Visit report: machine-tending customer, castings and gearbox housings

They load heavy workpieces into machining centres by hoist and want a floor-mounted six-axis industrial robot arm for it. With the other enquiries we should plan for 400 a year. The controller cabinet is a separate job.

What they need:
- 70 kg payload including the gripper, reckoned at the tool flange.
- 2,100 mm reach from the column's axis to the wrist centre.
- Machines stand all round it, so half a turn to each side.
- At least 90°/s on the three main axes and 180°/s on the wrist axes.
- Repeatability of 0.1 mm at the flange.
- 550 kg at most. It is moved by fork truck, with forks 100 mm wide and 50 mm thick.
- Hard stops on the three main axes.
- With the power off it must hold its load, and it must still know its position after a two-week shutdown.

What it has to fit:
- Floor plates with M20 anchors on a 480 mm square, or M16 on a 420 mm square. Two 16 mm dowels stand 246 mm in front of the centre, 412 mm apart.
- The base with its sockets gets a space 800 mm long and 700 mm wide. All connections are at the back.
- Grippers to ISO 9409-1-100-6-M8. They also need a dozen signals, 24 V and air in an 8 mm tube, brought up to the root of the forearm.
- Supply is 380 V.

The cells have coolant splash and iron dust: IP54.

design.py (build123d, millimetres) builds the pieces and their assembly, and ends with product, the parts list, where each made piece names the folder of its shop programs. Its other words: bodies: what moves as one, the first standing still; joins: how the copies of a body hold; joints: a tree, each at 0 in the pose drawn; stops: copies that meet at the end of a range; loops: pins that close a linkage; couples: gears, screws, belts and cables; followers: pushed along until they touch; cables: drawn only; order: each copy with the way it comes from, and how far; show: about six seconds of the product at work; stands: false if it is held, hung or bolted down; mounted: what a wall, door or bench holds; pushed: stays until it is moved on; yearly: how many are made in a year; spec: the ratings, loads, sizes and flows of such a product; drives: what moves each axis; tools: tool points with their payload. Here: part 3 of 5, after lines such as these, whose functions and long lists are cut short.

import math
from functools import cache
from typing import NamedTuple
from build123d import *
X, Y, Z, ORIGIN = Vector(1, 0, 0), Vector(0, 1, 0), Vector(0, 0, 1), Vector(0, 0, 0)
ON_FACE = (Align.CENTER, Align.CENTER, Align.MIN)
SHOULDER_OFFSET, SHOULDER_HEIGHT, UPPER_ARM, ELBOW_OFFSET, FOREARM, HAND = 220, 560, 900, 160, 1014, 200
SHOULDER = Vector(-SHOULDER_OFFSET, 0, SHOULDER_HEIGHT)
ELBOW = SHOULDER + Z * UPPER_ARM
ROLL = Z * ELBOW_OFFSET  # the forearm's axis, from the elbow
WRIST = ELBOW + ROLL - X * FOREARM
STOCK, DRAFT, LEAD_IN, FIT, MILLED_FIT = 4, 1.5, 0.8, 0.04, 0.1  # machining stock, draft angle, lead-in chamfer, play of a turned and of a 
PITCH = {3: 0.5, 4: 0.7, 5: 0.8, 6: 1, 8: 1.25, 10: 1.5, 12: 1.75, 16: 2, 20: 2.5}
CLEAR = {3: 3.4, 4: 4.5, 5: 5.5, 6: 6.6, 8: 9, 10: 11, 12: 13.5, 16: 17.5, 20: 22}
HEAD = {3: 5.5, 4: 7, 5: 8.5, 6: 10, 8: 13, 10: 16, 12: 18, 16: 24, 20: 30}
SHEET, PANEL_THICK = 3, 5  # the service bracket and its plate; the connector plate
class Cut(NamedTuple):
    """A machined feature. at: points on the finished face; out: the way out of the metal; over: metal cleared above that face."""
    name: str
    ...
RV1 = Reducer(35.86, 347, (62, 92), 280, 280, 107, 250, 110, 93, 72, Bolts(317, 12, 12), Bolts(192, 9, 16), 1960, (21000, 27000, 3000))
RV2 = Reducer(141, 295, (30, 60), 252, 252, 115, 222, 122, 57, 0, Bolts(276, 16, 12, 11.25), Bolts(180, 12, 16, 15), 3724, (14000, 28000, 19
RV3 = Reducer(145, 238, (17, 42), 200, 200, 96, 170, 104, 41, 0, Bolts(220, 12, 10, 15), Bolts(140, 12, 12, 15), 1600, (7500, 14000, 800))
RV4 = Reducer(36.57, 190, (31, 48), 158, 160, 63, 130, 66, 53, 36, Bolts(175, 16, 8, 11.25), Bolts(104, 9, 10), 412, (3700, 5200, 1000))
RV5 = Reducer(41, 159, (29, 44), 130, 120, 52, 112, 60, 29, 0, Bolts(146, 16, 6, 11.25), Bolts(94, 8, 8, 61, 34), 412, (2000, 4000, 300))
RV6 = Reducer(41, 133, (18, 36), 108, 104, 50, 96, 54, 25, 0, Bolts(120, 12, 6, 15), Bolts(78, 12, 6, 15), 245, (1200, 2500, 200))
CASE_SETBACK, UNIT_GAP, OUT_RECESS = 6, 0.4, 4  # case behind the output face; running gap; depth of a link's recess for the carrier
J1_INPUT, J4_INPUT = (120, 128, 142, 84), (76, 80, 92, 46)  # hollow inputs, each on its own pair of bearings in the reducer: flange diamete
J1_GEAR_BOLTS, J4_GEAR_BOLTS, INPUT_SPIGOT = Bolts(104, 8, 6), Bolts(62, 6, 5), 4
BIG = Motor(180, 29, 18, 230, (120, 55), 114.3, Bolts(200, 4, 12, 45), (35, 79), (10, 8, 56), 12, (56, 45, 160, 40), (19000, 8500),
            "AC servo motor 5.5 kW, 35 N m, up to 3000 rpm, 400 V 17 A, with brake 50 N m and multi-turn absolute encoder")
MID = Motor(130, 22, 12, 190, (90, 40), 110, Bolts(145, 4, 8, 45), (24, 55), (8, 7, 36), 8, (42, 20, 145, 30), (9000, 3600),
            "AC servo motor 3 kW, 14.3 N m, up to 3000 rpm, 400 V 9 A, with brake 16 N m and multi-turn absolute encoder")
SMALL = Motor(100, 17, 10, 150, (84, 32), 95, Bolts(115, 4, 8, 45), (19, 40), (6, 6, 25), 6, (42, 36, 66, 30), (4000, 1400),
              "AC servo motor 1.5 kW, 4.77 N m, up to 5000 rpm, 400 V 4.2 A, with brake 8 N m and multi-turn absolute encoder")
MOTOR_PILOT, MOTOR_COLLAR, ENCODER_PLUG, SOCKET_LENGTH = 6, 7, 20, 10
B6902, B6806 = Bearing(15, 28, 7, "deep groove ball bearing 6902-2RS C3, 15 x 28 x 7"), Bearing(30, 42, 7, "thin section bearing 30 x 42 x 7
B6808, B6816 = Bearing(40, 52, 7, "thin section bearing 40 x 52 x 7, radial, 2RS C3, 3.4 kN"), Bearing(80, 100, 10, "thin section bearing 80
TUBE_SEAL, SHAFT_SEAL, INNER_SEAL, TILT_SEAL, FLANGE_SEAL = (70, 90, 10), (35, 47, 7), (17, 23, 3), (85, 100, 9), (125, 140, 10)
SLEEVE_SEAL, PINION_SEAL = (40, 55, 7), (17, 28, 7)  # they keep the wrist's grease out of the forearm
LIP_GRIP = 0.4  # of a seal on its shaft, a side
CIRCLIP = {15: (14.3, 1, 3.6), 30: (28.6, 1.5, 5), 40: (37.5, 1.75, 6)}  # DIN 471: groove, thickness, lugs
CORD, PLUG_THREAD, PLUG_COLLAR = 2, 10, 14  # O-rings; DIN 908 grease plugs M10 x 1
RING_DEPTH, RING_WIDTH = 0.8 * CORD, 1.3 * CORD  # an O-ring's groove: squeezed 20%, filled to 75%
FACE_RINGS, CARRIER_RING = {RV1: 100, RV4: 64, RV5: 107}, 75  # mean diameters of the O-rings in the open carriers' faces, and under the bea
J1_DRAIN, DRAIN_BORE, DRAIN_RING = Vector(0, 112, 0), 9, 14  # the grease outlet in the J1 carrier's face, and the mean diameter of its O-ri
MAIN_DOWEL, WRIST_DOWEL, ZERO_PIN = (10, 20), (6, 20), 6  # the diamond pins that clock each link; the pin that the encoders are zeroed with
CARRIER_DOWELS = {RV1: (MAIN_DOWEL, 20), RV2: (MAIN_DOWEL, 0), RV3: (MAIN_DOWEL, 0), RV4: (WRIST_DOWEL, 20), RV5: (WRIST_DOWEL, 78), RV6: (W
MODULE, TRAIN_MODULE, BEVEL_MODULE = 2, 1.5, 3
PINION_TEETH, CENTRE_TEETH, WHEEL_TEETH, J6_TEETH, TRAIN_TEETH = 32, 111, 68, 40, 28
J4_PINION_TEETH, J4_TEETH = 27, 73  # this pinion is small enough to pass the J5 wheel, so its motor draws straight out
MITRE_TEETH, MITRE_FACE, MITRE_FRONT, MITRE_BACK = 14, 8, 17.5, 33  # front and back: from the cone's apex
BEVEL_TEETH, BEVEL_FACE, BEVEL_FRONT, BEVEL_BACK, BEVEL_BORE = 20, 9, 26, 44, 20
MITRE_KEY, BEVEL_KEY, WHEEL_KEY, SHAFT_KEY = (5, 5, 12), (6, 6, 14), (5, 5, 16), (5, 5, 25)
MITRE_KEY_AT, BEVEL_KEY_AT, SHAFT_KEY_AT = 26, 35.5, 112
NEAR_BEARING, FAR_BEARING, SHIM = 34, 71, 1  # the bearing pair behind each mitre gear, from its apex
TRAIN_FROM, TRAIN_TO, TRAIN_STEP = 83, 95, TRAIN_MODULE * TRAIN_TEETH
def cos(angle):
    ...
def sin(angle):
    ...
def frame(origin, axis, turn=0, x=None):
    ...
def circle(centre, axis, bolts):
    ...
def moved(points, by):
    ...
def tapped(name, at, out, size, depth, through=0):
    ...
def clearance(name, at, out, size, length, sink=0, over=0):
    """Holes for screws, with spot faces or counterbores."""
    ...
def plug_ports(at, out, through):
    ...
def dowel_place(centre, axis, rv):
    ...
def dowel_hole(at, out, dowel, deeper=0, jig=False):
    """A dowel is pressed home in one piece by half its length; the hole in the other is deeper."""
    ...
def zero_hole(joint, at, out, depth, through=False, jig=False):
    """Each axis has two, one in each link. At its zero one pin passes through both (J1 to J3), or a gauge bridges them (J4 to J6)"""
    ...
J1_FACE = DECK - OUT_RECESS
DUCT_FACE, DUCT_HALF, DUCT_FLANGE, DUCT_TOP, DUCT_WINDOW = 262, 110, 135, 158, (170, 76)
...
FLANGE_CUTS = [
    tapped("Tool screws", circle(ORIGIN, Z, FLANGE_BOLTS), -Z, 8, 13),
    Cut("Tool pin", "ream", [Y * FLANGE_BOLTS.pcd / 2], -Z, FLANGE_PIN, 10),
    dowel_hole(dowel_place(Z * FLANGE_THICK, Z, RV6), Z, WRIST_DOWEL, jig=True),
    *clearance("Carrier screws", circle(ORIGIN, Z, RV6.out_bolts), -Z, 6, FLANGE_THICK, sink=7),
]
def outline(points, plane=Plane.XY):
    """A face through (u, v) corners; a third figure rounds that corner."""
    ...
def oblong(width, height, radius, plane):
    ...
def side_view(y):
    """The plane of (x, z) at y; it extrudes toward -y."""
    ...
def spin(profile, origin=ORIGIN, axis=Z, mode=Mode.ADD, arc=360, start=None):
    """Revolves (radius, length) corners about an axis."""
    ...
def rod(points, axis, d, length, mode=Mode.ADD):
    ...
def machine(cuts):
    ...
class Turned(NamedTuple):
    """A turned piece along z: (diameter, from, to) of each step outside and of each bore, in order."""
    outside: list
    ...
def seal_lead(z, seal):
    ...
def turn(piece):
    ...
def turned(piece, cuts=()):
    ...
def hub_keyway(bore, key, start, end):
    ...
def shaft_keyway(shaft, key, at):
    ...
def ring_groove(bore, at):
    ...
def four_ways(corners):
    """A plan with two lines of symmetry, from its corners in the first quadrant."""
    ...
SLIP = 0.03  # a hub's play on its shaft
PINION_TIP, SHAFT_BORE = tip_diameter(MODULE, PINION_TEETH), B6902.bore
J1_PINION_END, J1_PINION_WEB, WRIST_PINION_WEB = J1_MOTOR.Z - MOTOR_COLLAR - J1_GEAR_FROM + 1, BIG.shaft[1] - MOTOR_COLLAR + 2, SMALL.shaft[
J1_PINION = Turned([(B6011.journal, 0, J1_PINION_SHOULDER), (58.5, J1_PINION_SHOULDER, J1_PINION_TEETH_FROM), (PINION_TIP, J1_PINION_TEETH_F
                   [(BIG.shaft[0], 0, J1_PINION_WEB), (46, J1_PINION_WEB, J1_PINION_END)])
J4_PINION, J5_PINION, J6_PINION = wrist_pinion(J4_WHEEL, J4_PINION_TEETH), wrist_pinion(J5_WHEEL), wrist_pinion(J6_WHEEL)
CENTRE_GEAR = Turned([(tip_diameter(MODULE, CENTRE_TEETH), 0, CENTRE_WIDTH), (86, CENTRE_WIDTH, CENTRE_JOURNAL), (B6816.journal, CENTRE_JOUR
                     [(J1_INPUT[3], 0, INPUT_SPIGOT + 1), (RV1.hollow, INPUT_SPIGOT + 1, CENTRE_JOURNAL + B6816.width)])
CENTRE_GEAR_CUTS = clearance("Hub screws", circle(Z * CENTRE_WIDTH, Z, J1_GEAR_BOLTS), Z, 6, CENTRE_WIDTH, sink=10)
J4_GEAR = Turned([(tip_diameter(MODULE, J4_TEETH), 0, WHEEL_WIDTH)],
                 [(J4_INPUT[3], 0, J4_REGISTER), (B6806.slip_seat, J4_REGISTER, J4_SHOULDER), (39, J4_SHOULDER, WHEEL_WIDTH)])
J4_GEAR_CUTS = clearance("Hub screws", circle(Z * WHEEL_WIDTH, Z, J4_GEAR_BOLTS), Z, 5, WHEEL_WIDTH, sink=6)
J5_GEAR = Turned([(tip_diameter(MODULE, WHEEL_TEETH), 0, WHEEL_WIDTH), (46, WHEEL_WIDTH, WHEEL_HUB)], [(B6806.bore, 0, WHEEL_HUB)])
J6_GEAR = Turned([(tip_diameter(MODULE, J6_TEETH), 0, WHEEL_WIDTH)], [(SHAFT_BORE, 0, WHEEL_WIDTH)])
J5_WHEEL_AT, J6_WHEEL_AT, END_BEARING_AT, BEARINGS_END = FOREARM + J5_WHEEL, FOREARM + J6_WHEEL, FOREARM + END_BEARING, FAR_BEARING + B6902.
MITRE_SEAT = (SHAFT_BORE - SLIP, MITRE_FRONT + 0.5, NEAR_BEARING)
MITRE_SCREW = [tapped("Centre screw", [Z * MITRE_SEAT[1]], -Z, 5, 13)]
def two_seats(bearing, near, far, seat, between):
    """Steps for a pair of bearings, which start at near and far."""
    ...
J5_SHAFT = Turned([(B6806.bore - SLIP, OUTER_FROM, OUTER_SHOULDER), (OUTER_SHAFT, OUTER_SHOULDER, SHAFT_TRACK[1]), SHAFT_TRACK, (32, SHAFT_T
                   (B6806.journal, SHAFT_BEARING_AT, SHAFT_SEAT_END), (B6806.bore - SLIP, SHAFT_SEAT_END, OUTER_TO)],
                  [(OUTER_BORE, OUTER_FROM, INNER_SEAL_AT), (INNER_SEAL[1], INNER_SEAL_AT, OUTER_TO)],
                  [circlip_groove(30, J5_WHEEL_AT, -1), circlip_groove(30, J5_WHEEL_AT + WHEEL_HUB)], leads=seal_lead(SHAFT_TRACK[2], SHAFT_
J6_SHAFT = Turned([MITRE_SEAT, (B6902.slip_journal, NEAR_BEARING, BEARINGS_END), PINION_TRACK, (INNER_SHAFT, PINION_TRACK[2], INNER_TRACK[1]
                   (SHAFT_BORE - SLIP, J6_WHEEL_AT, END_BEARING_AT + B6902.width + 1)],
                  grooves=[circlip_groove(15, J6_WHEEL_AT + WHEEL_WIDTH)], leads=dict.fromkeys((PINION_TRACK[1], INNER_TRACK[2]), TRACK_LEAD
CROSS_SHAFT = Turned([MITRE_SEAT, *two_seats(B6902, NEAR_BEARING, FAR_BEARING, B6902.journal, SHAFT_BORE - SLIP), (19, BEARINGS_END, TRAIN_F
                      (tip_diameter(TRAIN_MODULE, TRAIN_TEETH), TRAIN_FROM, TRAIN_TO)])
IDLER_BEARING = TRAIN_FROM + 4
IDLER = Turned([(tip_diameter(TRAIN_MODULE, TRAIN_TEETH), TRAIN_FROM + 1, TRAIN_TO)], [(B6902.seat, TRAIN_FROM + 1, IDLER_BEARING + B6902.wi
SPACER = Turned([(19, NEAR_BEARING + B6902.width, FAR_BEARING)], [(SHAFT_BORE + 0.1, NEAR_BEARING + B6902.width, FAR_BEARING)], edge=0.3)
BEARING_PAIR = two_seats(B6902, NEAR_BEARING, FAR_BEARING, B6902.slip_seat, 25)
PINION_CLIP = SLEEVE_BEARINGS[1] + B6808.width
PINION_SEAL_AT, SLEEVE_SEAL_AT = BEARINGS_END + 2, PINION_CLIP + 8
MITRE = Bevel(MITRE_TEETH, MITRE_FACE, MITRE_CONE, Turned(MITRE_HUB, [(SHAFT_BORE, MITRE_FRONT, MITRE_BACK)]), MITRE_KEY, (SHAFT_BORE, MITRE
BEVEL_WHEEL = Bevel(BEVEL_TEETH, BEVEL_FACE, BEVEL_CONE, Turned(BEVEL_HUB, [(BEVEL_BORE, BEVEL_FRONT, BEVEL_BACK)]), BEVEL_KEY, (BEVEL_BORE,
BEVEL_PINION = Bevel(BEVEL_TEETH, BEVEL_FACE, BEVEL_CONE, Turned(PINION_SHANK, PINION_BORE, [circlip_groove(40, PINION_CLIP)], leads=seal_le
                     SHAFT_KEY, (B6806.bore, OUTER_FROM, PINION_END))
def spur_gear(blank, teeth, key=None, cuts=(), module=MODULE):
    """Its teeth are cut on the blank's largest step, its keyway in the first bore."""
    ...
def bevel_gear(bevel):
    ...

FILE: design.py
def make_j1_pinion():
    return spur_gear(J1_PINION, PINION_TEETH, BIG.key)


def make_j4_pinion():
    return spur_gear(J4_PINION, J4_PINION_TEETH, SMALL.key)


def make_j5_pinion():
    return spur_gear(J5_PINION, PINION_TEETH, SMALL.key)


def make_j6_pinion():
    return spur_gear(J6_PINION, PINION_TEETH, SMALL.key)


def make_centre_gear():
    return spur_gear(CENTRE_GEAR, CENTRE_TEETH, cuts=CENTRE_GEAR_CUTS)


def make_j4_gear():
    return spur_gear(J4_GEAR, J4_TEETH, cuts=J4_GEAR_CUTS)


def make_j5_gear():
    return spur_gear(J5_GEAR, WHEEL_TEETH, WHEEL_KEY)


def make_j6_gear():
    return spur_gear(J6_GEAR, J6_TEETH, MITRE_KEY)


def make_idler_gear():
    return spur_gear(IDLER, TRAIN_TEETH, module=TRAIN_MODULE)


def make_mitre_gear():
    return bevel_gear(MITRE)


def make_bevel_wheel():
    return bevel_gear(BEVEL_WHEEL)


def make_bevel_pinion():
    return bevel_gear(BEVEL_PINION)


MITRE_KEYWAY = (SHAFT_BORE, MITRE_KEY, MITRE_KEY_AT)
J5_KEYWAYS = [(B6806.bore, SHAFT_KEY, SHAFT_KEY_AT), (B6806.bore, WHEEL_KEY, J5_WHEEL_AT + WHEEL_HUB / 2)]
J6_KEYWAYS = [MITRE_KEYWAY, (SHAFT_BORE, MITRE_KEY, J6_WHEEL_AT + WHEEL_WIDTH / 2)]


def make_cross_shaft():
    with BuildPart() as shaft:
        add(spur_gear(CROSS_SHAFT, TRAIN_TEETH, cuts=MITRE_SCREW, module=TRAIN_MODULE))
        shaft_keyway(*MITRE_KEYWAY)
    return shaft.part


def make_outer_shaft():
    with BuildPart() as shaft:
        turn(J5_SHAFT)
        for keyway in J5_KEYWAYS:
            shaft_keyway(*keyway)
    return shaft.part


def make_inner_shaft():
    with BuildPart() as shaft:
        turn(J6_SHAFT)
        machine(MITRE_SCREW)
        for keyway in J6_KEYWAYS:
            shaft_keyway(*keyway)
    return shaft.part


def make_bearing_spacer():
    return turned(SPACER)


# ================================================================ turned housings, rings and covers
TUBE_FOOT = J1_FACE - TUBE_COLLAR_HEIGHT
TUBE_RING, SLEEVE_RINGS = (TUBE_COLLAR, TUBE_FOOT + 4), [(SLEEVE_PILOT, NECK_AT - 4), (END_BORE, TUBE_END + 3)]  # O-rings: bore, place
CABLE_TUBE = Turned([(TUBE_COLLAR - 0.1, TUBE_FOOT, J1_FACE - 0.1), (TUBE_SEAL[0], J1_FACE - 0.1, TUBE_TOP)], [(TUBE_BORE, TUBE_FOOT, TUBE_TOP)],
                    [ring_groove(*TUBE_RING)], 0.8, seal_lead(TUBE_TOP, TUBE_SEAL))
ADAPTER_LENGTH = CARRIER_AT - ROOT_AT
ADAPTER = Turned([(2 * ROOT_R - 3, 0, ADAPTER_LENGTH + OUT_RECESS)],
                 [(ROOT_SPIGOT, 0, OUT_RECESS), (OUTER_SHAFT + 5, OUT_RECESS, ADAPTER_LENGTH - SHAFT_SEAL[2]),
                  (SHAFT_SEAL[1], ADAPTER_LENGTH - SHAFT_SEAL[2], ADAPTER_LENGTH), (RV4.carrier, ADAPTER_LENGTH, ADAPTER_LENGTH + OUT_RECESS)], edge=0.8)
SLEEVE = Turned([(SLEEVE_D, SLEEVE_BEARINGS[0], NECK_AT - 8), (SLEEVE_PILOT - FIT, NECK_AT - 8, NECK_AT), (2 * END_R, NECK_AT, TUBE_END), (END_BORE - FIT, TUBE_END, TUBE_END + 6)],
                [*two_seats(B6808, *SLEEVE_BEARINGS, B6808.slip_seat, 49), (53, PINION_CLIP, SLEEVE_SEAL_AT), (SLEEVE_SEAL[1], SLEEVE_SEAL_AT, SLEEVE_SEAL_AT + SLEEVE_SEAL[2] + 1),
                 (57, SLEEVE_SEAL_AT + SLEEVE_SEAL[2] + 1, TUBE_END + 6)], [ring_groove(*ring) for ring in SLEEVE_RINGS])
SLEEVE_CUTS = [*clearance("Wrist screws", circle(Z * TUBE_END, Z, WRIST_BOLTS), Z, 6, TUBE_END - NECK_AT),
               Cut("Clocking dowel", "ream", [Vector(NECK_DOWEL.Y, 0, TUBE_END)], Z, WRIST_DOWEL[0], TUBE_END - NECK_AT, through=TUBE_END - NECK_AT)]
CARRIER_SHOULDER = CARRIER_END - B6816.width
CARRIER = Turned([(CARRIER_PILOT - FIT, NEAR_BEARING, BODY_RIGHT), (TILT_SEAL[0], BODY_RIGHT, CARRIER_SHOULDER), (B6816.journal, CARRIER_SHOULDER, CARRIER_END), (38, CARRIER_END, BEARINGS_END)],
                 BEARING_PAIR, leads=seal_lead(BODY_RIGHT, TILT_SEAL))
CARRIER_CUTS = clearance("Screws", circle(Z * CARRIER_END, Z, CARRIER_BOLTS), Z, 5, CARRIER_END - BODY_RIGHT, sink=9)
CARTRIDGE_END, CARTRIDGE_FLATS = RIGHT_FACE + CARTRIDGE_FLANGE, CARTRIDGE_D + 4
CARTRIDGE = Turned([(CARTRIDGE_D - FIT, NEAR_BEARING, RIGHT_FACE), (2 * CARTRIDGE_EARS + 12, RIGHT_FACE, CARTRIDGE_END)], [*BEARING_PAIR[:2], (B6902.slip_seat, FAR_BEARING, CARTRIDGE_END)])
CARTRIDGE_CUTS = [*[Cut("Flat", "flat", [Vector(x * (CARTRIDGE_FLATS / 2 + 8), 0, RIGHT_FACE - 0.5)], Z, 16, 80, over=CARTRIDGE_FLANGE + 0.5) for x in (-1, 1)],
                  *clearance("Screws", [Vector(0, y, CARTRIDGE_END) for y in (-CARTRIDGE_EARS, CARTRIDGE_EARS)], Z, 5, CARTRIDGE_FLANGE)]
J5_COVER_AT = J5_FACE - RV5.flange[1]
J5_COVER_HEIGHT = J5_COVER_AT - J5_COVER_TOP
J5_COVER = Turned([(RV5.od, 0, J5_COVER_FLANGE), (2 * J5_COVER_R + 2, J5_COVER_FLANGE, J5_COVER_HEIGHT - 8), (2 * J5_COVER_R - 4, J5_COVER_HEIGHT - 8, J5_COVER_HEIGHT)],
                  [(RV5.pilot, 0, J5_COVER_FLANGE + 1), (RV5.carrier + 4, J5_COVER_FLANGE + 1, J5_COVER_HEIGHT - 10)], edge=1.5)
J5_COVER_CUTS = clearance("Screws", circle(Z * J5_COVER_FLANGE, Z, RV5.case_bolts), Z, 6, J5_COVER_FLANGE)
NOSE_LENGTH = J6_SEAT - NOSE_FRONT
NOSE = Turned([(2 * NOSE_R, 0, NOSE_LENGTH)], [(FLANGE_SEAL[1], 0, FLANGE_SEAL[2] + 1), (RV6.od + 0.06, FLANGE_SEAL[2] + 1, NOSE_LENGTH)], edge=1)
NOSE_CUTS = [tapped("Screws", [Vector(p.Y, p.Z, NOSE_LENGTH) for p in NOSE_HOLES], Z, 6, 13), zero_hole("J6", Vector(0, -NOSE_R, 20), -Y, 8, jig=True)]
FLANGE = Turned([(FLANGE_D - SLIP, 0, FLANGE_THICK + OUT_RECESS)],
                [(FLANGE_RECESS[0], 0, FLANGE_RECESS[1]), (FLANGE_WELL[0], FLANGE_RECESS[1], FLANGE_WELL[1]), (RV6.carrier, FLANGE_THICK, FLANGE_THICK + OUT_RECESS)], edge=0.8)


def stop_pin(stop):
    """A thread in its tip takes a puller."""
    return (Turned([(stop.d + PIN_PRESS, -stop.depth, stop.shank), (stop.tip, stop.shank, stop.length)], edge=1, roots={stop.shank: NECK_RADIUS}),
            [tapped("Puller thread", [Z * stop.length], Z, PULLER, 18)])


def make_j2_stop_pin():
    return turned(*stop_pin(J2_PIN))


def make_j3_stop_pin():
    return turned(*stop_pin(J3_PIN))


def make_cable_tube():
    return turned(CABLE_TUBE)


def make_forearm_adapter():
    return turned(ADAPTER, ADAPTER_CUTS)


def make_drive_sleeve():
    return turned(SLEEVE, SLEEVE_CUTS)


def make_bearing_carrier():
    return turned(CARRIER, CARRIER_CUTS)


def make_bearing_cartridge():
    return turned(CARTRIDGE, CARTRIDGE_CUTS)


def make_j5_cover():
    return turned(J5_COVER, J5_COVER_CUTS)


def make_nose_ring():
    return turned(NOSE, NOSE_CUTS)


def make_tool_flange():
    return turned(FLANGE, FLANGE_CUTS)


IDLER_POST = Vector(-TRAIN_STEP, IDLER_BEARING + 0.2, 0)
IDLER_STEPS, TRAIN_EDGE = [(B6902.slip_journal, IDLER_POST.Y, IDLER_BEARING + B6902.width), (19, IDLER_BEARING + B6902.width, TRAIN_ROOM_TOP)], 2
TRAIN_COVER_CUTS = [
    tapped("Idler screw", [IDLER_POST], -Y, 5, 12),
    dowel_hole(TRAIN_DOWELS, -Y, WRIST_DOWEL, 1),
    plug_ports(TRAIN_PLUGS, Y, TRAIN_COVER_TOP - TRAIN_ROOM_TOP)[1],
    *clearance("Screws", moved(TRAIN_SCREWS, Y * (TRAIN_COVER_TOP - RIGHT_FACE)), Y, 4, TRAIN_COVER_TOP - RIGHT_FACE, sink=9),
]

def make_gear_cover():
    with BuildPart() as cover:
        extrude(outline(TRAIN_OUTLINE, side_view(TRAIN_COVER_TOP)), amount=TRAIN_COVER_TOP - RIGHT_FACE)
        chamfer(cover.faces().sort_by(Axis.Y)[-1].edges(), TRAIN_EDGE)
        extrude(outline(TRAIN_ROOM, side_view(TRAIN_ROOM_TOP)), amount=TRAIN_ROOM_TOP - RIGHT_FACE, mode=Mode.SUBTRACT)
        with BuildSketch(side_view(RIGHT_FACE + RING_DEPTH)) as groove:
            add(outline(TRAIN_RING))
            offset(amount=RING_WIDTH / 2)
            add(offset(outline(TRAIN_RING), -RING_WIDTH / 2, mode=Mode.PRIVATE), mode=Mode.SUBTRACT)
        extrude(groove.sketch, amount=RING_DEPTH, mode=Mode.SUBTRACT)
        for d, start, end in IDLER_STEPS:  # the idler's post
            rod([Vector(IDLER_POST.X, start, 0)], Y, d, end - start)
        machine(TRAIN_COVER_CUTS)
    return cover.part


# ================================================================ sheet
def strap_legs(strap):
    """A plane at the start of each leg, on the strip's middle line."""
    planes, at, heading = [], Z * strap.thick / 2, 0
    for length, bend in zip(strap.legs, (*strap.bends, 0)):
        planes.append(Plane(at, (cos(heading), 0, sin(heading)), (-sin(heading), 0, cos(heading))))
        at, heading = at + planes[-1].x_dir * length, heading + bend
    return planes


def on_strap(strap, leg, along, aside=0, face=1):
    """A place on the strip's upper (1) or lower (-1) face, looking out of it."""
    return Location(strap_legs(strap)[leg]) * Pos(along, aside, face * strap.thick / 2) * Rot(0 if face > 0 else 180, 0, 0)


def bent_strap(strap):
    legs, faces = strap_legs(strap), []
    for side in (1, -1):
        corners = [(legs[0].from_local_coords((0, 0, side * strap.thick / 2)),)]
        for leg, bend in zip(legs[1:], strap.bends):
            corners.append((leg.from_local_coords((side * strap.thick / 2 * math.tan(math.radians(bend / 2)), 0, side * strap.thick / 2)), strap.radius + strap.thick * (side * bend < 0)))
        corners.append((legs[-1].from_local_coords((strap.legs[-1], 0, side * strap.thick / 2)),))
        faces += [(p.X, p.Z, *r) for p, *r in corners][::side]
    with BuildPart() as bracket:
        extrude(outline(faces, Plane.XZ), amount=strap.width / 2, both=True)
        for leg, start, end, width in strap.tabs:
            extrude(oblong(end - start, width, 5, Plane(on_strap(strap, leg, (start + end) / 2))), amount=-strap.thick)
        for leg, along, aside, d in strap.holes:
            with Locations(on_strap(strap, leg, along, aside)):
                Hole(d / 2, strap.thick)
    return bracket.part


def make_arm_bracket():
    return bent_strap(ARM_STRAP)


def make_turret_bracket():
    return bent_strap(TURRET_STRAP)


def make_harness_bracket():
    return bent_strap(HARNESS_STRAP)


def make_service_bracket():
    return bent_strap(FRAME_STRAP)


class Blank(NamedTuple):
    """A flat piece on z = 0: its corners, its windows, and (u, v, diameter) of its holes."""
    corners: list
    thickness: float
    holes: list
    windows: list = []
    cuts: list = []


def rectangle(u, v, width, height, radius):
    return [(u + i * width / 2, v + j * height / 2, radius) for i, j in ((-1, -1), (1, -1), (1, 1), (-1, 1))]


def flat_piece(blank):
    with BuildPart() as piece:
        extrude(outline(blank.corners), amount=blank.thickness)
        for window in blank.windows:
            extrude(outline(window), amount=blank.thickness, mode=Mode.SUBTRACT)
        for u, v, d in blank.holes:
            rod([Vector(u, v)], Z, d, blank.thickness, Mode.SUBTRACT)
        machine(blank.cuts)
    return piece.part


def through_panel(name, points, size, pitch=None, thick=PANEL_THICK):
    return Cut(name, "tap", [Vector(u, v, thick) for u, v in points], Z, size, thick, pitch=pitch or PITCH[size], through=thick)


BOX_HEIGHT, STANDOFF_D, CABLE_GRIP = BOX_TO - BOX_FROM, 4.2, 0.5
LID_BLANK = Blank(LID, SHEET, [*[(*p, CLEAR[5]) for p in LID_SCREWS + LID_HOLES], (*AIR_AT, AIR_THREAD + 0.5)])
PANEL_BLANK = Blank(rectangle(0, 0, 2 * BOX_HALF + 4, BOX_HEIGHT + 4, 8), PANEL_THICK,
                    [*[(*p, CLEAR[5]) for p in PANEL_HOLES], *[(*p, CLEAR[6]) for p in PILLAR_AT], (*BATTERY_AT, BATTERY_THREAD + 0.5)],
                    [rectangle(*at, length - 28, INLET_WINDOW, 2) for at, length in (POWER_INLET, SIGNAL_INLET)],
                    [through_panel("Inlet screws", inlet_holes(POWER_INLET) + inlet_holes(SIGNAL_INLET), 4), through_panel("Air fitting", [AIR_INLET_AT], AIR_THREAD, 1),
                     through_panel("Earth screw", [PANEL_EARTH_AT], 6),
                     Cut("Standoffs", "drill", [Vector(u, v, PANEL_THICK) for u, v in BOARD_POSTS], Z, STANDOFF_D, PANEL_THICK)])
GASKET_BLANK = Blank(rectangle(0, 0, 2 * BOX_HALF, BOX_HEIGHT, 14), 2, [(*p, PANEL_LIMITER[1] + 0.2) for p in PANEL_HOLES],
                     [rectangle(0, 0, 2 * (BOX_HALF - BOX_RIM), BOX_HEIGHT - 2 * BOX_RIM, 10)])
CABLE_GASKET_BLANK = Blank(rectangle(0, -7, 2 * DUCT_FLANGE - 8, 120, 10), 3,
                           [*[(p.Y, p.Z - BOX_MIDDLE, BOX_LIMITER[1] + 0.2) for p in BOX_SCREWS], (EARTH_WINDOW_AT.Y, EARTH_WINDOW_AT.Z - BOX_MIDDLE, EARTH_WINDOW)],
                           [rectangle(0, ENTRY_Z - BOX_MIDDLE, *BOX_WINDOW, 6)])
ENTRY_PLATE_BLANK = Blank(rectangle(0, 0, *ENTRY_PLATE[:2], 5), ENTRY_PLATE[2], [], [rectangle(0, 0, *ENTRY_WINDOW, 4)],
                          [through_panel("Entry frame screws", ENTRY_HOLES, 5, thick=ENTRY_PLATE[2]),
                           through_panel("Pillars", [(u, v + BOX_MIDDLE - ENTRY_Z) for u, v in PILLAR_AT], 6, thick=ENTRY_PLATE[2])])
ENTRY_GASKET_BLANK = Blank(rectangle(0, 0, *ENTRY[:2], 5), ENTRY_FOAM, [], [rectangle(0, 0, *ENTRY_WINDOW, 8)])  # self-adhesive
DOG_FLANK = [(DOG_HALF, -DOG_HALF, DOG_HALF), (DOG_HALF, DOG_SHOULDER), (DOG_TIP, DOG_NECK, 40), (DOG_TIP, DOG_LENGTH, 4)]
DOG_BLANK = Blank(DOG_FLANK + [(-u, *rest) for u, *rest in DOG_FLANK[::-1]], DOG_THICK, [], [], [Cut("Pivot", "drill", [Z * DOG_THICK], Z, DOG_PIN[0] + 0.5, DOG_THICK)])
COUNTERSINK = 9.2


def make_j1_stop_dog():
    return flat_piece(DOG_BLANK)


def make_service_plate():
    return flat_piece(LID_BLANK)


def make_connector_plate():
    return flat_piece(PANEL_BLANK)


def make_box_gasket():
    return flat_piece(GASKET_BLANK)


def make_cable_gasket():
    return flat_piece(CABLE_GASKET_BLANK)


def make_entry_plate():
    return flat_piece(ENTRY_PLATE_BLANK)


def make_entry_gasket():
    return flat_piece(ENTRY_GASKET_BLANK)


def arm_cover(cover):
    with BuildPart() as disc:
        Cylinder(cover[1], COVER, align=ON_FACE)
        with Locations(*circle(Z * COVER, Z, cover[2])):
            CounterSinkHole(CLEAR[4] / 2, COUNTERSINK / 2, counter_sink_angle=90)
    return disc.part


def make_shoulder_cover():
    return arm_cover(HUB_COVER)


def make_elbow_cover():
    return arm_cover(TOP_COVER)


def make_battery_board():
    with BuildPart() as board:
        Box(*BOARD, align=ON_FACE)
        with GridLocations(*BOARD_HOLES, 2, 2):
            Hole(1.6)
    return board.part


# ================================================================ bought pieces
def pilot_radius(bore):
    """A large pilot has twice the play."""
    return (bore - FIT * (1 if bore < 200 else 2)) / 2


def with_groove(bore, at):
    """Corners along a pilot, going up z, with the groove of an O-ring."""
    pilot, (floor, start, end) = pilot_radius(bore), ring_groove(bore, at)
    return [(pilot, start), (floor / 2, start), (floor / 2, end), (pilot, end)]


def o_ring_at(rv):
    return rv.flange[1] + 4.5


def make_reducer_case(rv):
    (low, high), bore, front, pilot = rv.flange, rv.carrier / 2 + UNIT_GAP, pilot_radius(rv.front), pilot_radius(rv.pilot)
    with BuildPart() as case:
        spin([(bore, CASE_SETBACK), (front - 1, CASE_SETBACK), (front, CASE_SETBACK + 1), (front, low), (rv.od / 2, low), (rv.od / 2, high), (pilot, high), *with_groove(rv.pilot, o_ring_at(rv)),
              (pilot, rv.case_end - 1), (pilot - 1, rv.case_end), (bore, rv.case_end), (bore, high - 3), (bore + 2, high - 3), (bore + 2, low + 3), (bore, low + 3)])
        rod(circle(Z * low, Z, rv.case_bolts), Z, CLEAR[rv.case_bolts.size], high - low, Mode.SUBTRACT)
    return case.part


J5_SINK = 23  # the J5 carrier is bolted through
INPUT_RACE, INPUT_FROM, SEALING_CAP = (30, 8), 20 + UNIT_GAP, (28, 5)  # an input's own bearing: where it starts, its width


def input_core(rv, start, end):
    return [(rv.core - 1, start, INPUT_RACE[0]), (rv.core + 3, INPUT_RACE[0], sum(INPUT_RACE)), (rv.core - 1, sum(INPUT_RACE), end)]


def make_reducer_carrier(rv):
    (low, high), r, size = rv.flange, pilot_radius(rv.carrier), rv.out_bolts.size
    with BuildPart() as carrier:
        spin([(0, 0), (r - 0.5, 0), (r, 0.5), (r, low + 3 + UNIT_GAP), (r + 2, low + 3 + UNIT_GAP), (r + 2, high - 3 - UNIT_GAP), (r, high - 3 - UNIT_GAP), (r, rv.length), (0, rv.length)])
        rod([Z * 20], Z, rv.core - 0.2, rv.length, Mode.SUBTRACT)
        if rv in (RV2, RV3):
            Hole(SEALING_CAP[0] / 2)
        else:
            rod([Z * (INPUT_RACE[0] - UNIT_GAP)], Z, rv.core + 3 + 2 * UNIT_GAP, INPUT_RACE[1] + 2 * UNIT_GAP, Mode.SUBTRACT)
        if rv.hollow:
            Hole(rv.hollow / 2)
        if rv in FACE_RINGS:
            machine([Cut("", "groove", [ORIGIN], -Z, FACE_RINGS[rv], RING_DEPTH)])
        machine([dowel_hole(dowel_place(ORIGIN, Z, rv), -Z, CARRIER_DOWELS[rv][0], 1)])
        if rv is RV1:
            rod([J1_DRAIN], Z, DRAIN_BORE, rv.length, Mode.SUBTRACT)
            machine([Cut("", "groove", [J1_DRAIN], -Z, DRAIN_RING, RING_DEPTH)])
        if rv is RV5:
            Hole(rv.core / 2 - 0.1)
            rod([ORIGIN], Z, 40, 5, Mode.SUBTRACT)
            machine(clearance("", circle(Z * rv.length, Z, rv.out_bolts), Z, size, rv.length, sink=J5_SINK))
        else:
            rod(circle(ORIGIN, Z, rv.out_bolts), Z, size, 2 * size, Mode.SUBTRACT)
    return carrier.part


def make_hollow_input(rv, hub, bolts):
    d, start, end, spigot = hub
    return turned(Turned([*input_core(rv, INPUT_FROM, start), (d, start, end), (spigot - FIT, end, end + INPUT_SPIGOT)], [(rv.hollow, INPUT_FROM, end + INPUT_SPIGOT)]),
                  [tapped("", circle(Z * end, Z, bolts), Z, bolts.size, end - start, end - start)])


def make_socket_input(rv, motor, seat):
    """An input gear that a centre screw draws onto the motor's keyed shaft; seat is the motor's flange."""
    end, tip = seat - MOTOR_COLLAR, seat - motor.shaft[1] - 3
    with BuildPart() as gear:
        turn(Turned([(rv.core - 1, INPUT_FROM, end)], [(CLEAR[motor.tap], INPUT_FROM, tip), (motor.shaft[0], tip, end)]))
        hub_keyway(motor.shaft[0], motor.key, tip, end)
    return gear.part


def make_stub_input(rv, steps, keyway, screw):
    with BuildPart() as shaft:
        turn(Turned(steps))
        shaft_keyway(*keyway)
        machine([screw])
    return shaft.part


J5_STUB_END, J5_STUB_ROOT, J6_APEX = J5_FACE + BEVEL_FRONT + 0.5, J5_FACE + BEVEL_BACK + SHIM, LAYSHAFT - J6_FACE
J6_STUB_END, J6_STUB_ROOT = J6_APEX - MITRE_SEAT[1], J6_APEX - MITRE_BACK - SHIM
J5_STUB = (RV5, [(BEVEL_BORE - SLIP, J5_STUB_END, J5_STUB_ROOT), *input_core(RV5, J5_STUB_ROOT, RV5.length - 2)], (BEVEL_BORE, BEVEL_KEY, J5_FACE + BEVEL_KEY_AT),
           tapped("", [Z * J5_STUB_END], -Z, 6, 17))
J6_STUB = (RV6, [*input_core(RV6, INPUT_FROM, J6_STUB_ROOT), (SHAFT_BORE - SLIP, J6_STUB_ROOT, J6_STUB_END)], (SHAFT_BORE, MITRE_KEY, J6_APEX - MITRE_KEY_AT),
           tapped("", [Z * J6_STUB_END], Z, 5, 13))


def sockets(motor):
    """The faces of a motor's power and encoder sockets, with their plugs' diameters."""
    _, height, at, plug = motor.socket
    return [(Vector(motor.square / 2 + height, 0, at), plug), (Vector(motor.cap[0] / 2 + 6, 0, motor.body + motor.cap[1] / 2), ENCODER_PLUG)]


def motor_keyway(motor):
    return motor.shaft[0], motor.key, 3 + motor.key[2] / 2 - motor.shaft[1]


def make_motor_case(motor):
    half, inset, (cap, cap_height), pilot = motor.square / 2, motor.square / 2 - motor.notch, motor.cap, pilot_radius(motor.pilot)
    corner = motor.square / 14
    with BuildPart() as case:
        extrude(outline(four_ways([(half, half - corner), (half - corner, half)])), amount=motor.flange)
        extrude(outline(four_ways([(half, inset), (inset, inset, corner / 2), (inset, half)])), amount=motor.body)
        spin([(0, motor.body), (cap / 2, motor.body), (cap / 2, motor.body + cap_height, 5), (0, motor.body + cap_height)])
        spin([(0, -MOTOR_PILOT), (pilot - 0.5, -MOTOR_PILOT), (pilot, 0.5 - MOTOR_PILOT), *with_groove(motor.pilot, -MOTOR_PILOT / 2 - 0.5), (pilot, 0), (0, 0)])
        rod(circle(ORIGIN, Z, motor.bolts), Z, CLEAR[motor.bolts.size], motor.flange, Mode.SUBTRACT)
        for (at, plug), base in zip(sockets(motor), (motor.socket[0], ENCODER_PLUG + 4)):
            extrude(oblong(base, base, 3, Plane(at, Y, -X)), amount=at.X - inset / 2)
            rod([at], X, plug - 6, SOCKET_LENGTH)
        rod([Z * -MOTOR_PILOT], Z, motor.shaft[0] + 6 + 2 * UNIT_GAP, 40, Mode.SUBTRACT)
        rod([Z * 24], Z, 0.55 * motor.square + 2 * UNIT_GAP, motor.body - 44, Mode.SUBTRACT)
    return case.part


def make_motor_rotor(motor):
    d, length = motor.shaft
    with BuildPart() as rotor:
        turn(Turned([(d - SLIP, -length, -MOTOR_COLLAR), (d + 6, -MOTOR_COLLAR, 24 + UNIT_GAP), (0.55 * motor.square, 24 + UNIT_GAP, motor.body - 20 - UNIT_GAP)]))
        shaft_keyway(*motor_keyway(motor))
        rod([Z * -length], Z, motor.tap, 3 * motor.tap, Mode.SUBTRACT)
    return rotor.part


def plug_exit(d):
    """Where the cable leaves an angled plug that stands on the origin."""
    return Vector(1.6 * d, 0, 1.9 * d)


def make_angled_plug(d):
    leave, bend = plug_exit(d), 0.6 * d
    with BuildPart() as plug:
        turn(Turned([(d, 0, 0.5 * d), (0.8 * d, 0.5 * d, 0.9 * d), (0.95 * d, 0.9 * d, 1.2 * d), (0.7 * d, 1.2 * d, leave.Z - bend)], [(d - 6, 0, SOCKET_LENGTH + 1)], edge=0.3))
        with BuildSketch(Plane.XY.offset(leave.Z - bend)) as neck:
            Circle(0.33 * d)
        revolve(neck.sketch, Axis((bend, 0, leave.Z - bend), Y), 90)
        spin([(0, bend), (0.42 * d, bend), (0.42 * d, bend + 0.4 * d), (0.28 * d, bend + 0.5 * d), (0.28 * d, leave.X), (0, leave.X)], Z * leave.Z, X)
    return plug.part


def race(bearing):
    return bearing.bore / 2 + 0.325 * (bearing.od - bearing.bore) / 2


def ball_track(bearing, gap=0):
    r, start, end = race(bearing) + gap, 0.35 * bearing.width - gap, 0.65 * bearing.width + gap
    return [(r, start), (r + 0.8, start), (r + 0.8, end), (r, end)]


def make_inner_ring(bearing):
    r, outer, width = bearing.bore / 2, race(bearing), bearing.width
    with BuildPart() as ring:
        spin([(r + 0.2, 0), (outer, 0), *ball_track(bearing), (outer, width), (r + 0.2, width), (r, width - 0.2), (r, 0.2)])
    return ring.part


def make_outer_ring(bearing):
    r, inner, width = bearing.od / 2, race(bearing) + 0.15, bearing.width
    land = r - 0.3 * (bearing.od - bearing.bore) / 2
    with BuildPart() as ring:
        spin([(inner, 0.3), (land, 0.3), (land, 0), (r - 0.2, 0), (r, 0.2), (r, width - 0.2), (r - 0.2, width), (land, width), (land, width - 0.3), (inner, width - 0.3),
              *ball_track(bearing, 0.15)[::-1]])
    return ring.part


def make_lip_seal(size):
    """Its air side lies on z = 0; its lip is drawn free, smaller than the shaft."""
    r, h, w = size[0] / 2, (size[1] - size[0]) / 2, size[2]
    section = [(0.93, 0), (1, 0.1), (1, 0.9), (0.93, 1), (0.72, 1), (0.72, 0.28), (0.35, 0.28), (0.35, 0.9), (0.22, 0.95), (-LIP_GRIP / h, 0.72), (0.2, 0.28), (0.22, 0)]
    with BuildPart() as seal:
        spin([(r + a * h, b * w) for a, b in section])
    return seal.part


def make_o_ring(bore):
    """It lies in a pilot's groove and is squeezed by the bore."""
    with BuildPart() as ring:
        Torus(bore / 2 - RING_DEPTH + CORD / 2, CORD / 2)
    return ring.part


IN_GROOVE = Pos(0, 0, RING_DEPTH - CORD / 2)


def make_face_ring(mean):
    """It lies in a groove in a face, and is squeezed by the face opposite."""
    with BuildPart() as ring:
        Torus(mean / 2, CORD / 2)
    return ring.part


def make_laid_ring(corners):
    """A round O-ring, as it lies in a groove with that middle line."""
    path = outline(corners).wire()
    with BuildPart() as ring:
        with BuildSketch(Plane(path @ 0, z_dir=path % 0)):
            Circle(CORD / 2)
        sweep(path=path)
    return ring.part


def make_washer(bore, od, thickness):
    return turned(Turned([(od, 0, thickness)], [(bore, 0, thickness)], edge=0))


def make_key(key):
    with BuildPart() as bar:
        with BuildSketch():
            SlotOverall(key[2], key[0])
        extrude(amount=key[1])
        chamfer(bar.edges().filter_by(Axis.Z, reverse=True), 0.3)
    return bar.part


def make_circlip(shaft):
    groove, thick, lug = CIRCLIP[shaft]
    with BuildPart() as ring:
        with BuildSketch():
            with Locations((0, 0.12 * lug)):
                Circle(groove / 2 + 0.55 * lug)
            Rectangle(3 * lug, groove / 2 + lug, align=(Align.CENTER, Align.MAX))
            Circle(groove / 2 + lug, mode=Mode.INTERSECT)
            Circle(groove / 2, mode=Mode.SUBTRACT)
            Rectangle(lug, groove, align=(Align.CENTER, Align.MAX), mode=Mode.SUBTRACT)
        extrude(amount=thick)
    return ring.part


def hex_socket(size, top, depth):
    with BuildSketch(Plane.XY.offset(top)) as socket:
        RegularPolygon(size / 2, 6, major_radius=False)
    extrude(socket.sketch, amount=-depth, mode=Mode.SUBTRACT)


HEX_KEY = {3: 2.5, 4: 3, 5: 4, 6: 5, 8: 6, 10: 8, 12: 10, 16: 14, 20: 17}


@cache
def make_cap_screw(size, length):
    r, head = size / 2, HEAD[size] / 2
    with BuildPart() as screw:
        spin([(0, -length), (r - 0.6, -length), (r, 0.6 - length), (r, 0), (head, 0), (head, 0.9 * size), (0.9 * head, size), (0, size)])
        hex_socket(HEX_KEY[size], size, 0.55 * size)
    return screw.part


def make_countersunk_screw(length):
    with BuildPart() as screw:
        spin([(0, -length), (1.6, -length), (2, 0.4 - length), (2, -2.48), (4.48, 0), (0, 0)])
        hex_socket(2.5, 0, 1.8)
    return screw.part


NUT = {6: (10, 5.2, 1.8), AIR_THREAD: (19, 5, 0), BATTERY_THREAD: (44, 5, 0)}  # across flats, height, nylon insert


def make_nut(size):
    flats, height, insert = NUT[size]
    with BuildPart() as nut:
        with BuildSketch():
            RegularPolygon(flats / 2, 6, major_radius=False)
        extrude(amount=height)
        if insert:
            spin([(0, height), (0.47 * flats, height), (0.4 * flats, height + insert), (0, height + insert)])
        Hole(size / 2)
    return nut.part


def make_grease_plug():
    with BuildPart() as plug:
        turn(Turned([(PLUG_THREAD, -8, 0), (PLUG_COLLAR, 0, 3)]))
        hex_socket(5, 3, 5)
    return plug.part


def make_drain_plug():
    with BuildPart() as plug:
        turn(Turned([(PLUG_THREAD, -8, 0)]))
        hex_socket(5, 0, 4)
    return plug.part


def make_pull_dowel(dowel, thread):
    # It is m6. The flat that vents its blind hole is left off
    return turned(Turned([(dowel[0] + 0.02, 0, dowel[1])], edge=0.1 * dowel[0]), [tapped("", [ORIGIN], -Z, *thread)])


def make_diamond_pin(dowel):
    """Its shank is m6 and its head e7. The head bears on two lands at +y and -y only, so it clocks a link and leaves the pilot 0.1 of room each way along x."""
    (d, length), shank = dowel, 0.4 * dowel[1]
    with BuildPart() as pin:
        turn(Turned([(d + 0.01, 0, shank), (d - 0.04, shank, length)], edge=0.1 * d))
        with BuildSketch(Plane.XY.offset(shank)) as relief:
            Circle(d)
            Polygon((0.35 * d, 0), (0, 0.68 * d), (-0.35 * d, 0), (0, -0.68 * d), align=None, mode=Mode.SUBTRACT)
        extrude(relief.sketch, amount=length - shank, mode=Mode.SUBTRACT)
    return pin.part


def make_buffer(stop):
    start = stop.shank + NECK_RADIUS
    return turned(Turned([(stop.buffer, start, stop.length)], [(stop.tip - BUFFER_GRIP, start, stop.length)], edge=1.2))


def make_clamp(size):
    """Its ring's axis is y."""
    # Its cap opens to take the conduit or insert, and is drawn in one with its base
    r, height = size.outside / 2, size.height
    flank = [(r - 2, 0), (r, height), (0.8 * r, height + 2 * r / 3, 8), (0.4 * r, height + r, 8)]
    with BuildPart() as clamp:
        extrude(oblong(size.length, CLAMP_WIDTH, 5, Plane.XY), amount=CLAMP_BASE + 3)
        extrude(outline(flank + [(-u, *rest) for u, *rest in flank[::-1]], Plane.XZ), amount=CLAMP_WIDTH / 2, both=True)
        rod([Vector(0, -CLAMP_WIDTH, height)], Y, size.bore, 2 * CLAMP_WIDTH, Mode.SUBTRACT)
        rod([X * x for x in (-size.screws, size.screws)], Z, CLEAR[6], CLAMP_BASE, Mode.SUBTRACT)
        with BuildSketch(Plane.XY.offset(CLAMP_BASE)) as pockets:
            with GridLocations(2 * size.screws, 0, 2, 1):
                RegularPolygon(NUT[6][0] / 2 + 0.2, 6, major_radius=False)
        extrude(pockets.sketch, amount=size.outside, mode=Mode.SUBTRACT)
    return clamp.part


def make_insert(clamp, length, lines, middle=0):
    """A rubber star that a clamp squeezes onto each of its lines; middle is where its axis lies among their lanes."""
    # A slit leads to each hole, and is not drawn
    with BuildPart() as insert:
        Cylinder(clamp.bore / 2, length, align=ON_FACE)
        for line in lines.values():
            rod([Vector(line.lane[0], line.lane[1] - middle)], Z, line.d - CABLE_GRIP, length, Mode.SUBTRACT)
    return insert.part


def make_entry_frame():
    # Its two halves and its flat gasket are drawn in one
    with BuildPart() as entry:
        extrude(oblong(*ENTRY[:2], 5, Plane.XY), amount=ENTRY[2])
        Box(5 * ENTRY_PITCH, 3 * ENTRY_PITCH, ENTRY[2], align=ON_FACE, mode=Mode.SUBTRACT)
        rod([Vector(*p) for p in ENTRY_HOLES], Z, CLEAR[5], ENTRY[2], Mode.SUBTRACT)
    return entry.part


def make_entry_grommets():
    # Fourteen slit grommets and a blank one, drawn in one
    with BuildPart() as grommets:
        Box(5 * ENTRY_PITCH, 3 * ENTRY_PITCH, ENTRY[2], align=ON_FACE)
        for line in LINES.values():
            rod([Vector(*line.grommet) * ENTRY_PITCH], Z, line.d - CABLE_GRIP, ENTRY[2], Mode.SUBTRACT)
    return grommets.part


def make_pillar():
    with BuildPart() as pillar:
        with BuildSketch():
            RegularPolygon(PILLAR[0] / 2, 6, major_radius=False)
        extrude(amount=PILLAR[1])
        rod([ORIGIN], -Z, 6, PILLAR_STUD)
        machine([tapped("", [Z * PILLAR[1]], Z, 6, 15)])
    return pillar.part


def make_inlet(inlet):
    """A bulkhead housing with its insert."""
    # Its locking lever is left off
    length = inlet[1]
    with BuildPart() as housing:
        extrude(oblong(length, INLET_WIDTH, 4, Plane.XY), amount=5)
        extrude(oblong(length - 20, INLET_WIDTH, 5, Plane.XY), amount=26)
        extrude(oblong(length - 30, INLET_WINDOW - 2, 3, Plane.XY), amount=-22)
        extrude(oblong(length - 28, INLET_WIDTH - 8, 3, Plane.XY.offset(26)), amount=-12, mode=Mode.SUBTRACT)
        with Locations((0, 0, 14)):
            with GridLocations(7, 14, (length - 40) // 7, 2):
                Cylinder(1.25, 9, align=ON_FACE)
        rod([Vector(u - inlet[0][0], v - inlet[0][1]) for u, v in inlet_holes(inlet)], Z, CLEAR[4], 5, Mode.SUBTRACT)
    return housing.part


def make_inlet_gasket(inlet):
    (u, v), length = inlet
    return flat_piece(Blank(rectangle(0, 0, length, INLET_WIDTH, 4), INLET_GASKET, [(a - u, b - v, CLEAR[4]) for a, b in inlet_holes(inlet)], [rectangle(0, 0, length - 28, INLET_WINDOW, 2)]))


CELL, CELL_AT, CAP_THREAD = (26, 50), -44, 30
BATTERY_HOLDER = Turned([(32, CELL_AT - 6, -14), (BATTERY_THREAD, -14, 0), (44, 0, 8)], [(CELL[0] + 0.5, CELL_AT, 0), (CAP_THREAD, 0, 8)])
BATTERY_CAP = Turned([(CAP_THREAD, 1, 8), (38, 8, 18)], [(CELL[0] + 0.5, 1, CELL_AT + CELL[1])])
AIR_NUT_ROOM, AIR_SEAT = 14, -10  # its thread's length; where the inner tube ends
AIR_FITTING = Turned([(14, -26, -AIR_NUT_ROOM), (AIR_THREAD, -AIR_NUT_ROOM, 0), (20, 0, 6), (13, 6, 38), (15, 38, 42)], [(AIR_TUBE, -26, AIR_SEAT), (6, AIR_SEAT, 26), (AIR_TUBE, 26, 42)])
CLINCH_NUT = Turned([(CLINCH_HOLE, -0.9, 0), (8.7, 0, 2)], [(5, -0.9, 2)], edge=0)
BLIND_STANDOFF = Turned([(STANDOFF_D, 0, STANDOFF)], [(3, STANDOFF - 7, STANDOFF)], edge=0)  # its head sinks into the plate and clinches there, and is not drawn


TERMINAL_BARREL = Vector(13, 0, 12)


def make_ring_terminal():
    with BuildPart() as terminal:
        extrude(outline([(-6, -6, 5.9), (16, -6, 5), (16, 6, 5), (-6, 6, 5.9)]), amount=1.6)
        Hole(3.2)
        rod([TERMINAL_BARREL], -Z, 5.6, TERMINAL_BARREL.Z - 1)
    return terminal.part


def make_tool_socket():
    """It lies on its foot, and its contacts look along +y."""
    d, length, height = TOOL_SOCKET
    with BuildPart() as socket:
        extrude(oblong(d + 6, 16, 3, Plane.XY), amount=8)
        spin([(0, 0), (d / 2 - 3, 0), (d / 2, 3), (d / 2, length - 12), (11.5, length - 12), (11.5, length), (10, length), (10, length - 10), (0, length - 10)], Vector(0, -2, height), Y)
        rod([X * x for x in TOOL_SOCKET_SCREWS], Z, 4, 7, Mode.SUBTRACT)
    return socket.part


# ================================================================ places
def toward(axis, angle):
    return (frame(ORIGIN, axis, angle) * Pos(1, 0, 0)).position


def in_mesh(angle, wheel_teeth, teeth=PINION_TEETH):
    """The angle of a pinion's first tooth, where it stands at that angle from a wheel whose first tooth is at 0."""
    return angle + 180 + (angle * wheel_teeth - 180) / teeth


FLIP = Rot(180, 0, 0)
J1, J2, J3 = frame(Z * J1_FACE, Z), frame(SHOULDER + Y * J2_FACE, Y), frame(ELBOW + Y * J3_FACE, Y)
J4, J5, J6 = frame(ELBOW + ROLL + X * J4_FACE, X), frame(WRIST + Y * J5_FACE, -Y), frame(WRIST + X * J6_FACE, X)
REDUCERS = {"J1": (RV1, J1), "J2": (RV2, J2), "J3": (RV3, J3), "J4": (RV4, J4), "J5": (RV5, J5), "J6": (RV6, J6)}
# Each motor: its kind, its flange, the way to its encoder, the way its sockets look, the angle of its key
MOTORS = {
    "J1": (BIG, J1_MOTOR, Z, Y, in_mesh(J1_MOTOR_ANGLE, CENTRE_TEETH)),
    "J2": (BIG, J2_MOTOR, Y, -Z, 0),
    "J3": (MID, ELBOW + J3_MOTOR, Y, X, 0),
    "J4": (SMALL, ELBOW + WRIST_MOTORS[0], X, Z, in_mesh(J4_ANGLE, J4_TEETH, J4_PINION_TEETH)),
    "J5": (SMALL, ELBOW + WRIST_MOTORS[1], X, Z, in_mesh(J5_ANGLE, WHEEL_TEETH)),
    "J6": (SMALL, ELBOW + WRIST_MOTORS[2], X, Y, in_mesh(J6_ANGLE, J6_TEETH)),
}
PLUG_WAY = {"J1": -X, "J2": X, "J3": Y, "J4": Y, "J5": Y, "J6": Z}
CASE = {j: frame(at, axis, x=side) for j, (_, at, axis, side, _) in MOTORS.items()}
ROTOR = {j: frame(at, axis, key) for j, (_, at, axis, _, key) in MOTORS.items()}
PINION = {j: ROTOR[j] * Pos(0, 0, -MOTOR_COLLAR) * FLIP for j in ("J1", "J4", "J5", "J6")}
PLUGS = {j: [frame((CASE[j] * Pos(at)).position, side, x=PLUG_WAY[j]) for at, _ in sockets(motor)] for j, (motor, _, _, side, _) in MOTORS.items()}
ALONG, LEFT, RIGHT = frame(WRIST, X), frame(WRIST, -Y, 180 / BEVEL_TEETH), frame(WRIST, Y)
CROSS, LAY, IDLE = RIGHT * Rot(0, 0, 180 / MITRE_TEETH), frame(WRIST + X * LAYSHAFT, Y), frame(WRIST - X * TRAIN_STEP, Y, 180 / TRAIN_TEETH)
LAST = frame(WRIST + X * LAYSHAFT, -X, 180 / MITRE_TEETH)
J5_INPUT, J6_INPUT = J5 * Rot(0, 0, 180 / BEVEL_TEETH), J6 * Rot(0, 0, -180 / MITRE_TEETH)
MITRES, GEARED = [ALONG, CROSS, LAY, LAST], [ALONG, CROSS, LAY]
BACK = frame(PANEL, X)
OUTSIDE = BACK * Pos(0, 0, PANEL_THICK)
ON_GASKET, UNDER_GASKET = OUTSIDE * Pos(0, 0, INLET_SEAT), OUTSIDE * Pos(0, 0, (INLET_SEAT - INLET_GASKET) / 2)
BATTERY, ENTRY_AT = ON_GASKET * Pos(*BATTERY_AT), frame(Vector(ENTRY_FACE, 0, ENTRY_Z), X)
EARTH_PLACES = [frame(EARTH_AT, X, x=Z), frame(BOX_EARTH_AT, X, x=Z), BACK * Pos(*PANEL_EARTH_AT) * FLIP]  # base, box and plate
BOARD_PLACE = OUTSIDE * Pos(*BOARD_AT, -STANDOFF) * FLIP
ARM_STRAPS = [frame(SHOULDER + p, -Y, x=way) * Pos(-ARM_STRAP.holes[0][1], 0, 0) for p, way in zip(ARM_PADS, (Z, -Z))]
TURRET_STRAP_AT = frame(TURRET_PAD, Z, x=-Y) * Pos(-TURRET_STRAP.holes[0][1], 0, 0)
HARNESS_STRAP_AT = HARNESS_PAD * Pos(-FOOT_HOLES[0][1], 0, 0)
FRAME_AT = frame(ELBOW + Vector(FRAME_FRONT + FRAME_LIP, FRAME_Y, LID_Z), -Z, x=-X)
LID_AT = Pos(ELBOW + Z * LID_Z)

TOOL_SOCKET_PLACE = FRAME_AT * on_strap(FRAME_STRAP, 1, *TOOL_SOCKET_AT)
ARM_CLAMPS = [place * on_strap(ARM_STRAP, 2, ARM_STRAP.holes[-1][1]) * Rot(0, 0, 90) for place in ARM_STRAPS]
TURRET_CLAMPS = [TURRET_STRAP_AT * on_strap(TURRET_STRAP, 1, CLAMP_HEIGHT, face=face) for face in (-1, 1)]
HARNESS_CLAMP, GUIDE_CLAMP = [HARNESS_STRAP_AT * on_strap(HARNESS_STRAP, 1, HARNESS_STRAP.holes[-1][1], face=face) * Rot(0, 0, 90) for face in (-1, 1)]
TABLE_CLAMP, ELBOW_CLAMP = frame(TABLE_PAD, Z), FRAME_AT * on_strap(FRAME_STRAP, 1, *FRAME_CLAMP)
ARM_COVERS = [frame(SHOULDER + Y * HUB_COVER[0], -Y), frame(ELBOW + Y * TOP_COVER[0], -Y)]
STOPS = [frame(J2_STOP, -Y), frame(ELBOW + J3_STOP, -Y)]
DOWELS = {j: place * Rot(0, 0, CARRIER_DOWELS[rv][1]) * Pos(rv.out_bolts.pcd / 2, 0, -CARRIER_DOWELS[rv][0][1] / 2) for j, (rv, place) in REDUCERS.items()}
FLANGE_DOWELS = [ALONG * Pos(ROOT_DOWEL.Y, 0, ROOT_AT + WRIST_DOWEL[1] / 2) * FLIP, ALONG * Pos(NECK_DOWEL.Y, 0, TUBE_END + NECK_DOWEL_SUNK) * FLIP]
COVER_DOWELS = [frame(WRIST + p - Y * WRIST_DOWEL[1] / 2, Y) for p in TRAIN_DOWELS]


def up(z):
    return Pos(0, 0, z)


def ring_of(place, z, bolts, flip=False):
    return [place * Pos(p) * (FLIP if flip else Pos()) for p in circle(Z * z, Z, bolts)]


def heads(points, out, origin=ORIGIN):
    return [frame(origin + p, out) for p in points]


def at_clamp(place, screws=CLAMP_SCREWS):
    return [place * Pos(x, 0, CLAMP_BASE) for x in screws]


def strap_holes(place, strap, leg, face=1):
    return [place * on_strap(strap, leg, along, aside, face) for k, along, aside, _ in strap.holes if k == leg]


SMALL_WASHER, BEVEL_WASHER, PINION_WASHER, BIG_WASHER = (5.3, 20, 3), (6.4, 25, 4), (6.6, 22, 3), (13.5, 44, 8)
MITRE_FRONTS = [place * up(MITRE_FRONT) * FLIP for place in MITRES] + [IDLE * up(IDLER_BEARING) * FLIP]
BEVEL_NOSE, WRIST_PINION_FLOORS = LEFT * up(BEVEL_FRONT) * FLIP, [PINION[j] * up(WRIST_PINION_WEB) for j in ("J4", "J5", "J6")]

# Cap screws, class 12.9: size, length, and where their heads bear
SCREWS = {
    "J1 carrier screw": (16, 50, heads(J1_CARRIER_HOLES, -Z)),
    "J1 case screw": (12, 50, ring_of(J1, RV1.flange[0], RV1.case_bolts, True)),
    "Centre gear screw": (6, 20, heads(CENTRE_GEAR_CUTS[-1].at, Z, Z * J1_GEAR_FROM)),
    "J1 motor screw": (12, 35, ring_of(CASE["J1"], BIG.flange, BIG.bolts)),
    "J1 pinion screw, thread lock": (12, 35, [PINION["J1"] * up(J1_PINION_WEB + BIG_WASHER[2])]),
    "J2 case screw": (12, 50, ring_of(J2, RV2.flange[0], RV2.case_bolts, True)),
    "J2 carrier screw": (16, 50, ring_of(J2, HUB_WEB - J2_FACE, RV2.out_bolts, True)),
    "J2 motor screw": (12, 30, ring_of(CASE["J2"], BIG.flange, BIG.bolts)),
    "J2 input screw": (BIG.tap, 80, [J2 * up(INPUT_FROM) * FLIP]),
    "J3 case screw": (10, 40, ring_of(J3, RV3.flange[0], RV3.case_bolts, True)),
    "J3 carrier screw": (12, 35, ring_of(J3, TOP_WEB - J3_FACE, RV3.out_bolts, True)),
    "J3 motor screw": (8, 25, ring_of(CASE["J3"], MID.flange, MID.bolts)),
    "J3 input screw": (MID.tap, 70, [J3 * up(INPUT_FROM) * FLIP]),
    "J4 case screw": (8, 30, ring_of(J4, RV4.flange[0], RV4.case_bolts, True)),
    "J4 carrier screw": (10, 35, [ALONG * Pos(p + Z * ROOT_AT) * FLIP for p in ADAPTER_CUTS[1].at]),
    "J4 gear screw": (5, 16, [J4 * Pos(p + Z * J4_INPUT[2]) for p in J4_GEAR_CUTS[-1].at]),
    "Wrist motor screw": (8, 20, [place for j in ("J4", "J5", "J6") for place in ring_of(CASE[j], SMALL.flange, SMALL.bolts)]),
    "Wrist pinion screw, thread lock": (6, 16, [place * up(PINION_WASHER[2]) for place in WRIST_PINION_FLOORS]),
    "Forearm screw": (8, 30, ring_of(ALONG, ROOT_AT - ROOT_FLANGE, ROOT_BOLTS, True)),
    "Wrist screw": (6, 30, ring_of(ALONG, NECK_AT - NECK_FLANGE, WRIST_BOLTS, True)),
    "J5 carrier screw": (8, 50, ring_of(J5, RV5.length - J5_SINK, RV5.out_bolts)),
    "J5 case screw": (6, 35, ring_of(J5, RV5.flange[1] + J5_COVER_FLANGE, RV5.case_bolts)),
    "Bevel wheel screw, thread lock": (6, 16, [BEVEL_NOSE * up(BEVEL_WASHER[2])]),
    "Centre screw, thread lock": (5, 12, [place * up(SMALL_WASHER[2]) for place in MITRE_FRONTS]),
    "Bearing carrier screw": (5, 25, [RIGHT * Pos(p) for p in CARRIER_CUTS[-1].at]),
    "Cartridge screw, thread lock": (5, 12, [LAY * Pos(p) for p in CARTRIDGE_CUTS[-1].at]),
    "Gear cover screw, thread lock": (4, 25, heads(TRAIN_COVER_CUTS[-1].at, Y, WRIST)),
    "J6 case screw": (6, 30, ring_of(J6, RV6.flange[0], RV6.case_bolts, True)),
    "Nose ring screw": (6, 30, heads(TILT_CUTS[-1].at, X, WRIST)),
    "Flange screw": (6, 20, [ALONG * Pos(p - Z * HAND) * FLIP for p in FLANGE_CUTS[-1].at]),
    "Box screw": (8, 25, heads(BOX_CUTS[2].at, X)),
    "Plate screw": (5, 16, [OUTSIDE * Pos(*p) for p in PANEL_HOLES]),
    "Inlet screw, thread lock": (4, 12, [ON_GASKET * Pos(*p, 5) for p in inlet_holes(POWER_INLET) + inlet_holes(SIGNAL_INLET)]),  # the compound seals their holes
    "Entry frame screw": (5, 25, [ENTRY_AT * Pos(*p, ENTRY[2]) for p in ENTRY_HOLES]),
    "Pillar screw, thread lock": (6, 16, [OUTSIDE * Pos(*p) for p in PILLAR_AT]),
    "Earth screw": (6, 10, [place * up(1.6) for place in EARTH_PLACES[:2]]),
    "Plate earth screw, thread lock": (6, 8, [EARTH_PLACES[2] * up(1.6)]),
    "Board screw": (3, 6, [OUTSIDE * Pos(*p, -STANDOFF - BOARD[2]) * FLIP for p in BOARD_POSTS]),
    "Turret bracket screw, thread lock": (8, 20, strap_holes(TURRET_STRAP_AT, TURRET_STRAP, 0)),
    "Turret clamp screw": (6, 30, at_clamp(TURRET_CLAMPS[0])),
    "Arm bracket screw, thread lock": (6, 12, [hole for place in ARM_STRAPS for hole in strap_holes(place, ARM_STRAP, 0)]),
    "Arm clamp screw": (6, 20, [hole for place in ARM_CLAMPS for hole in at_clamp(place)]),
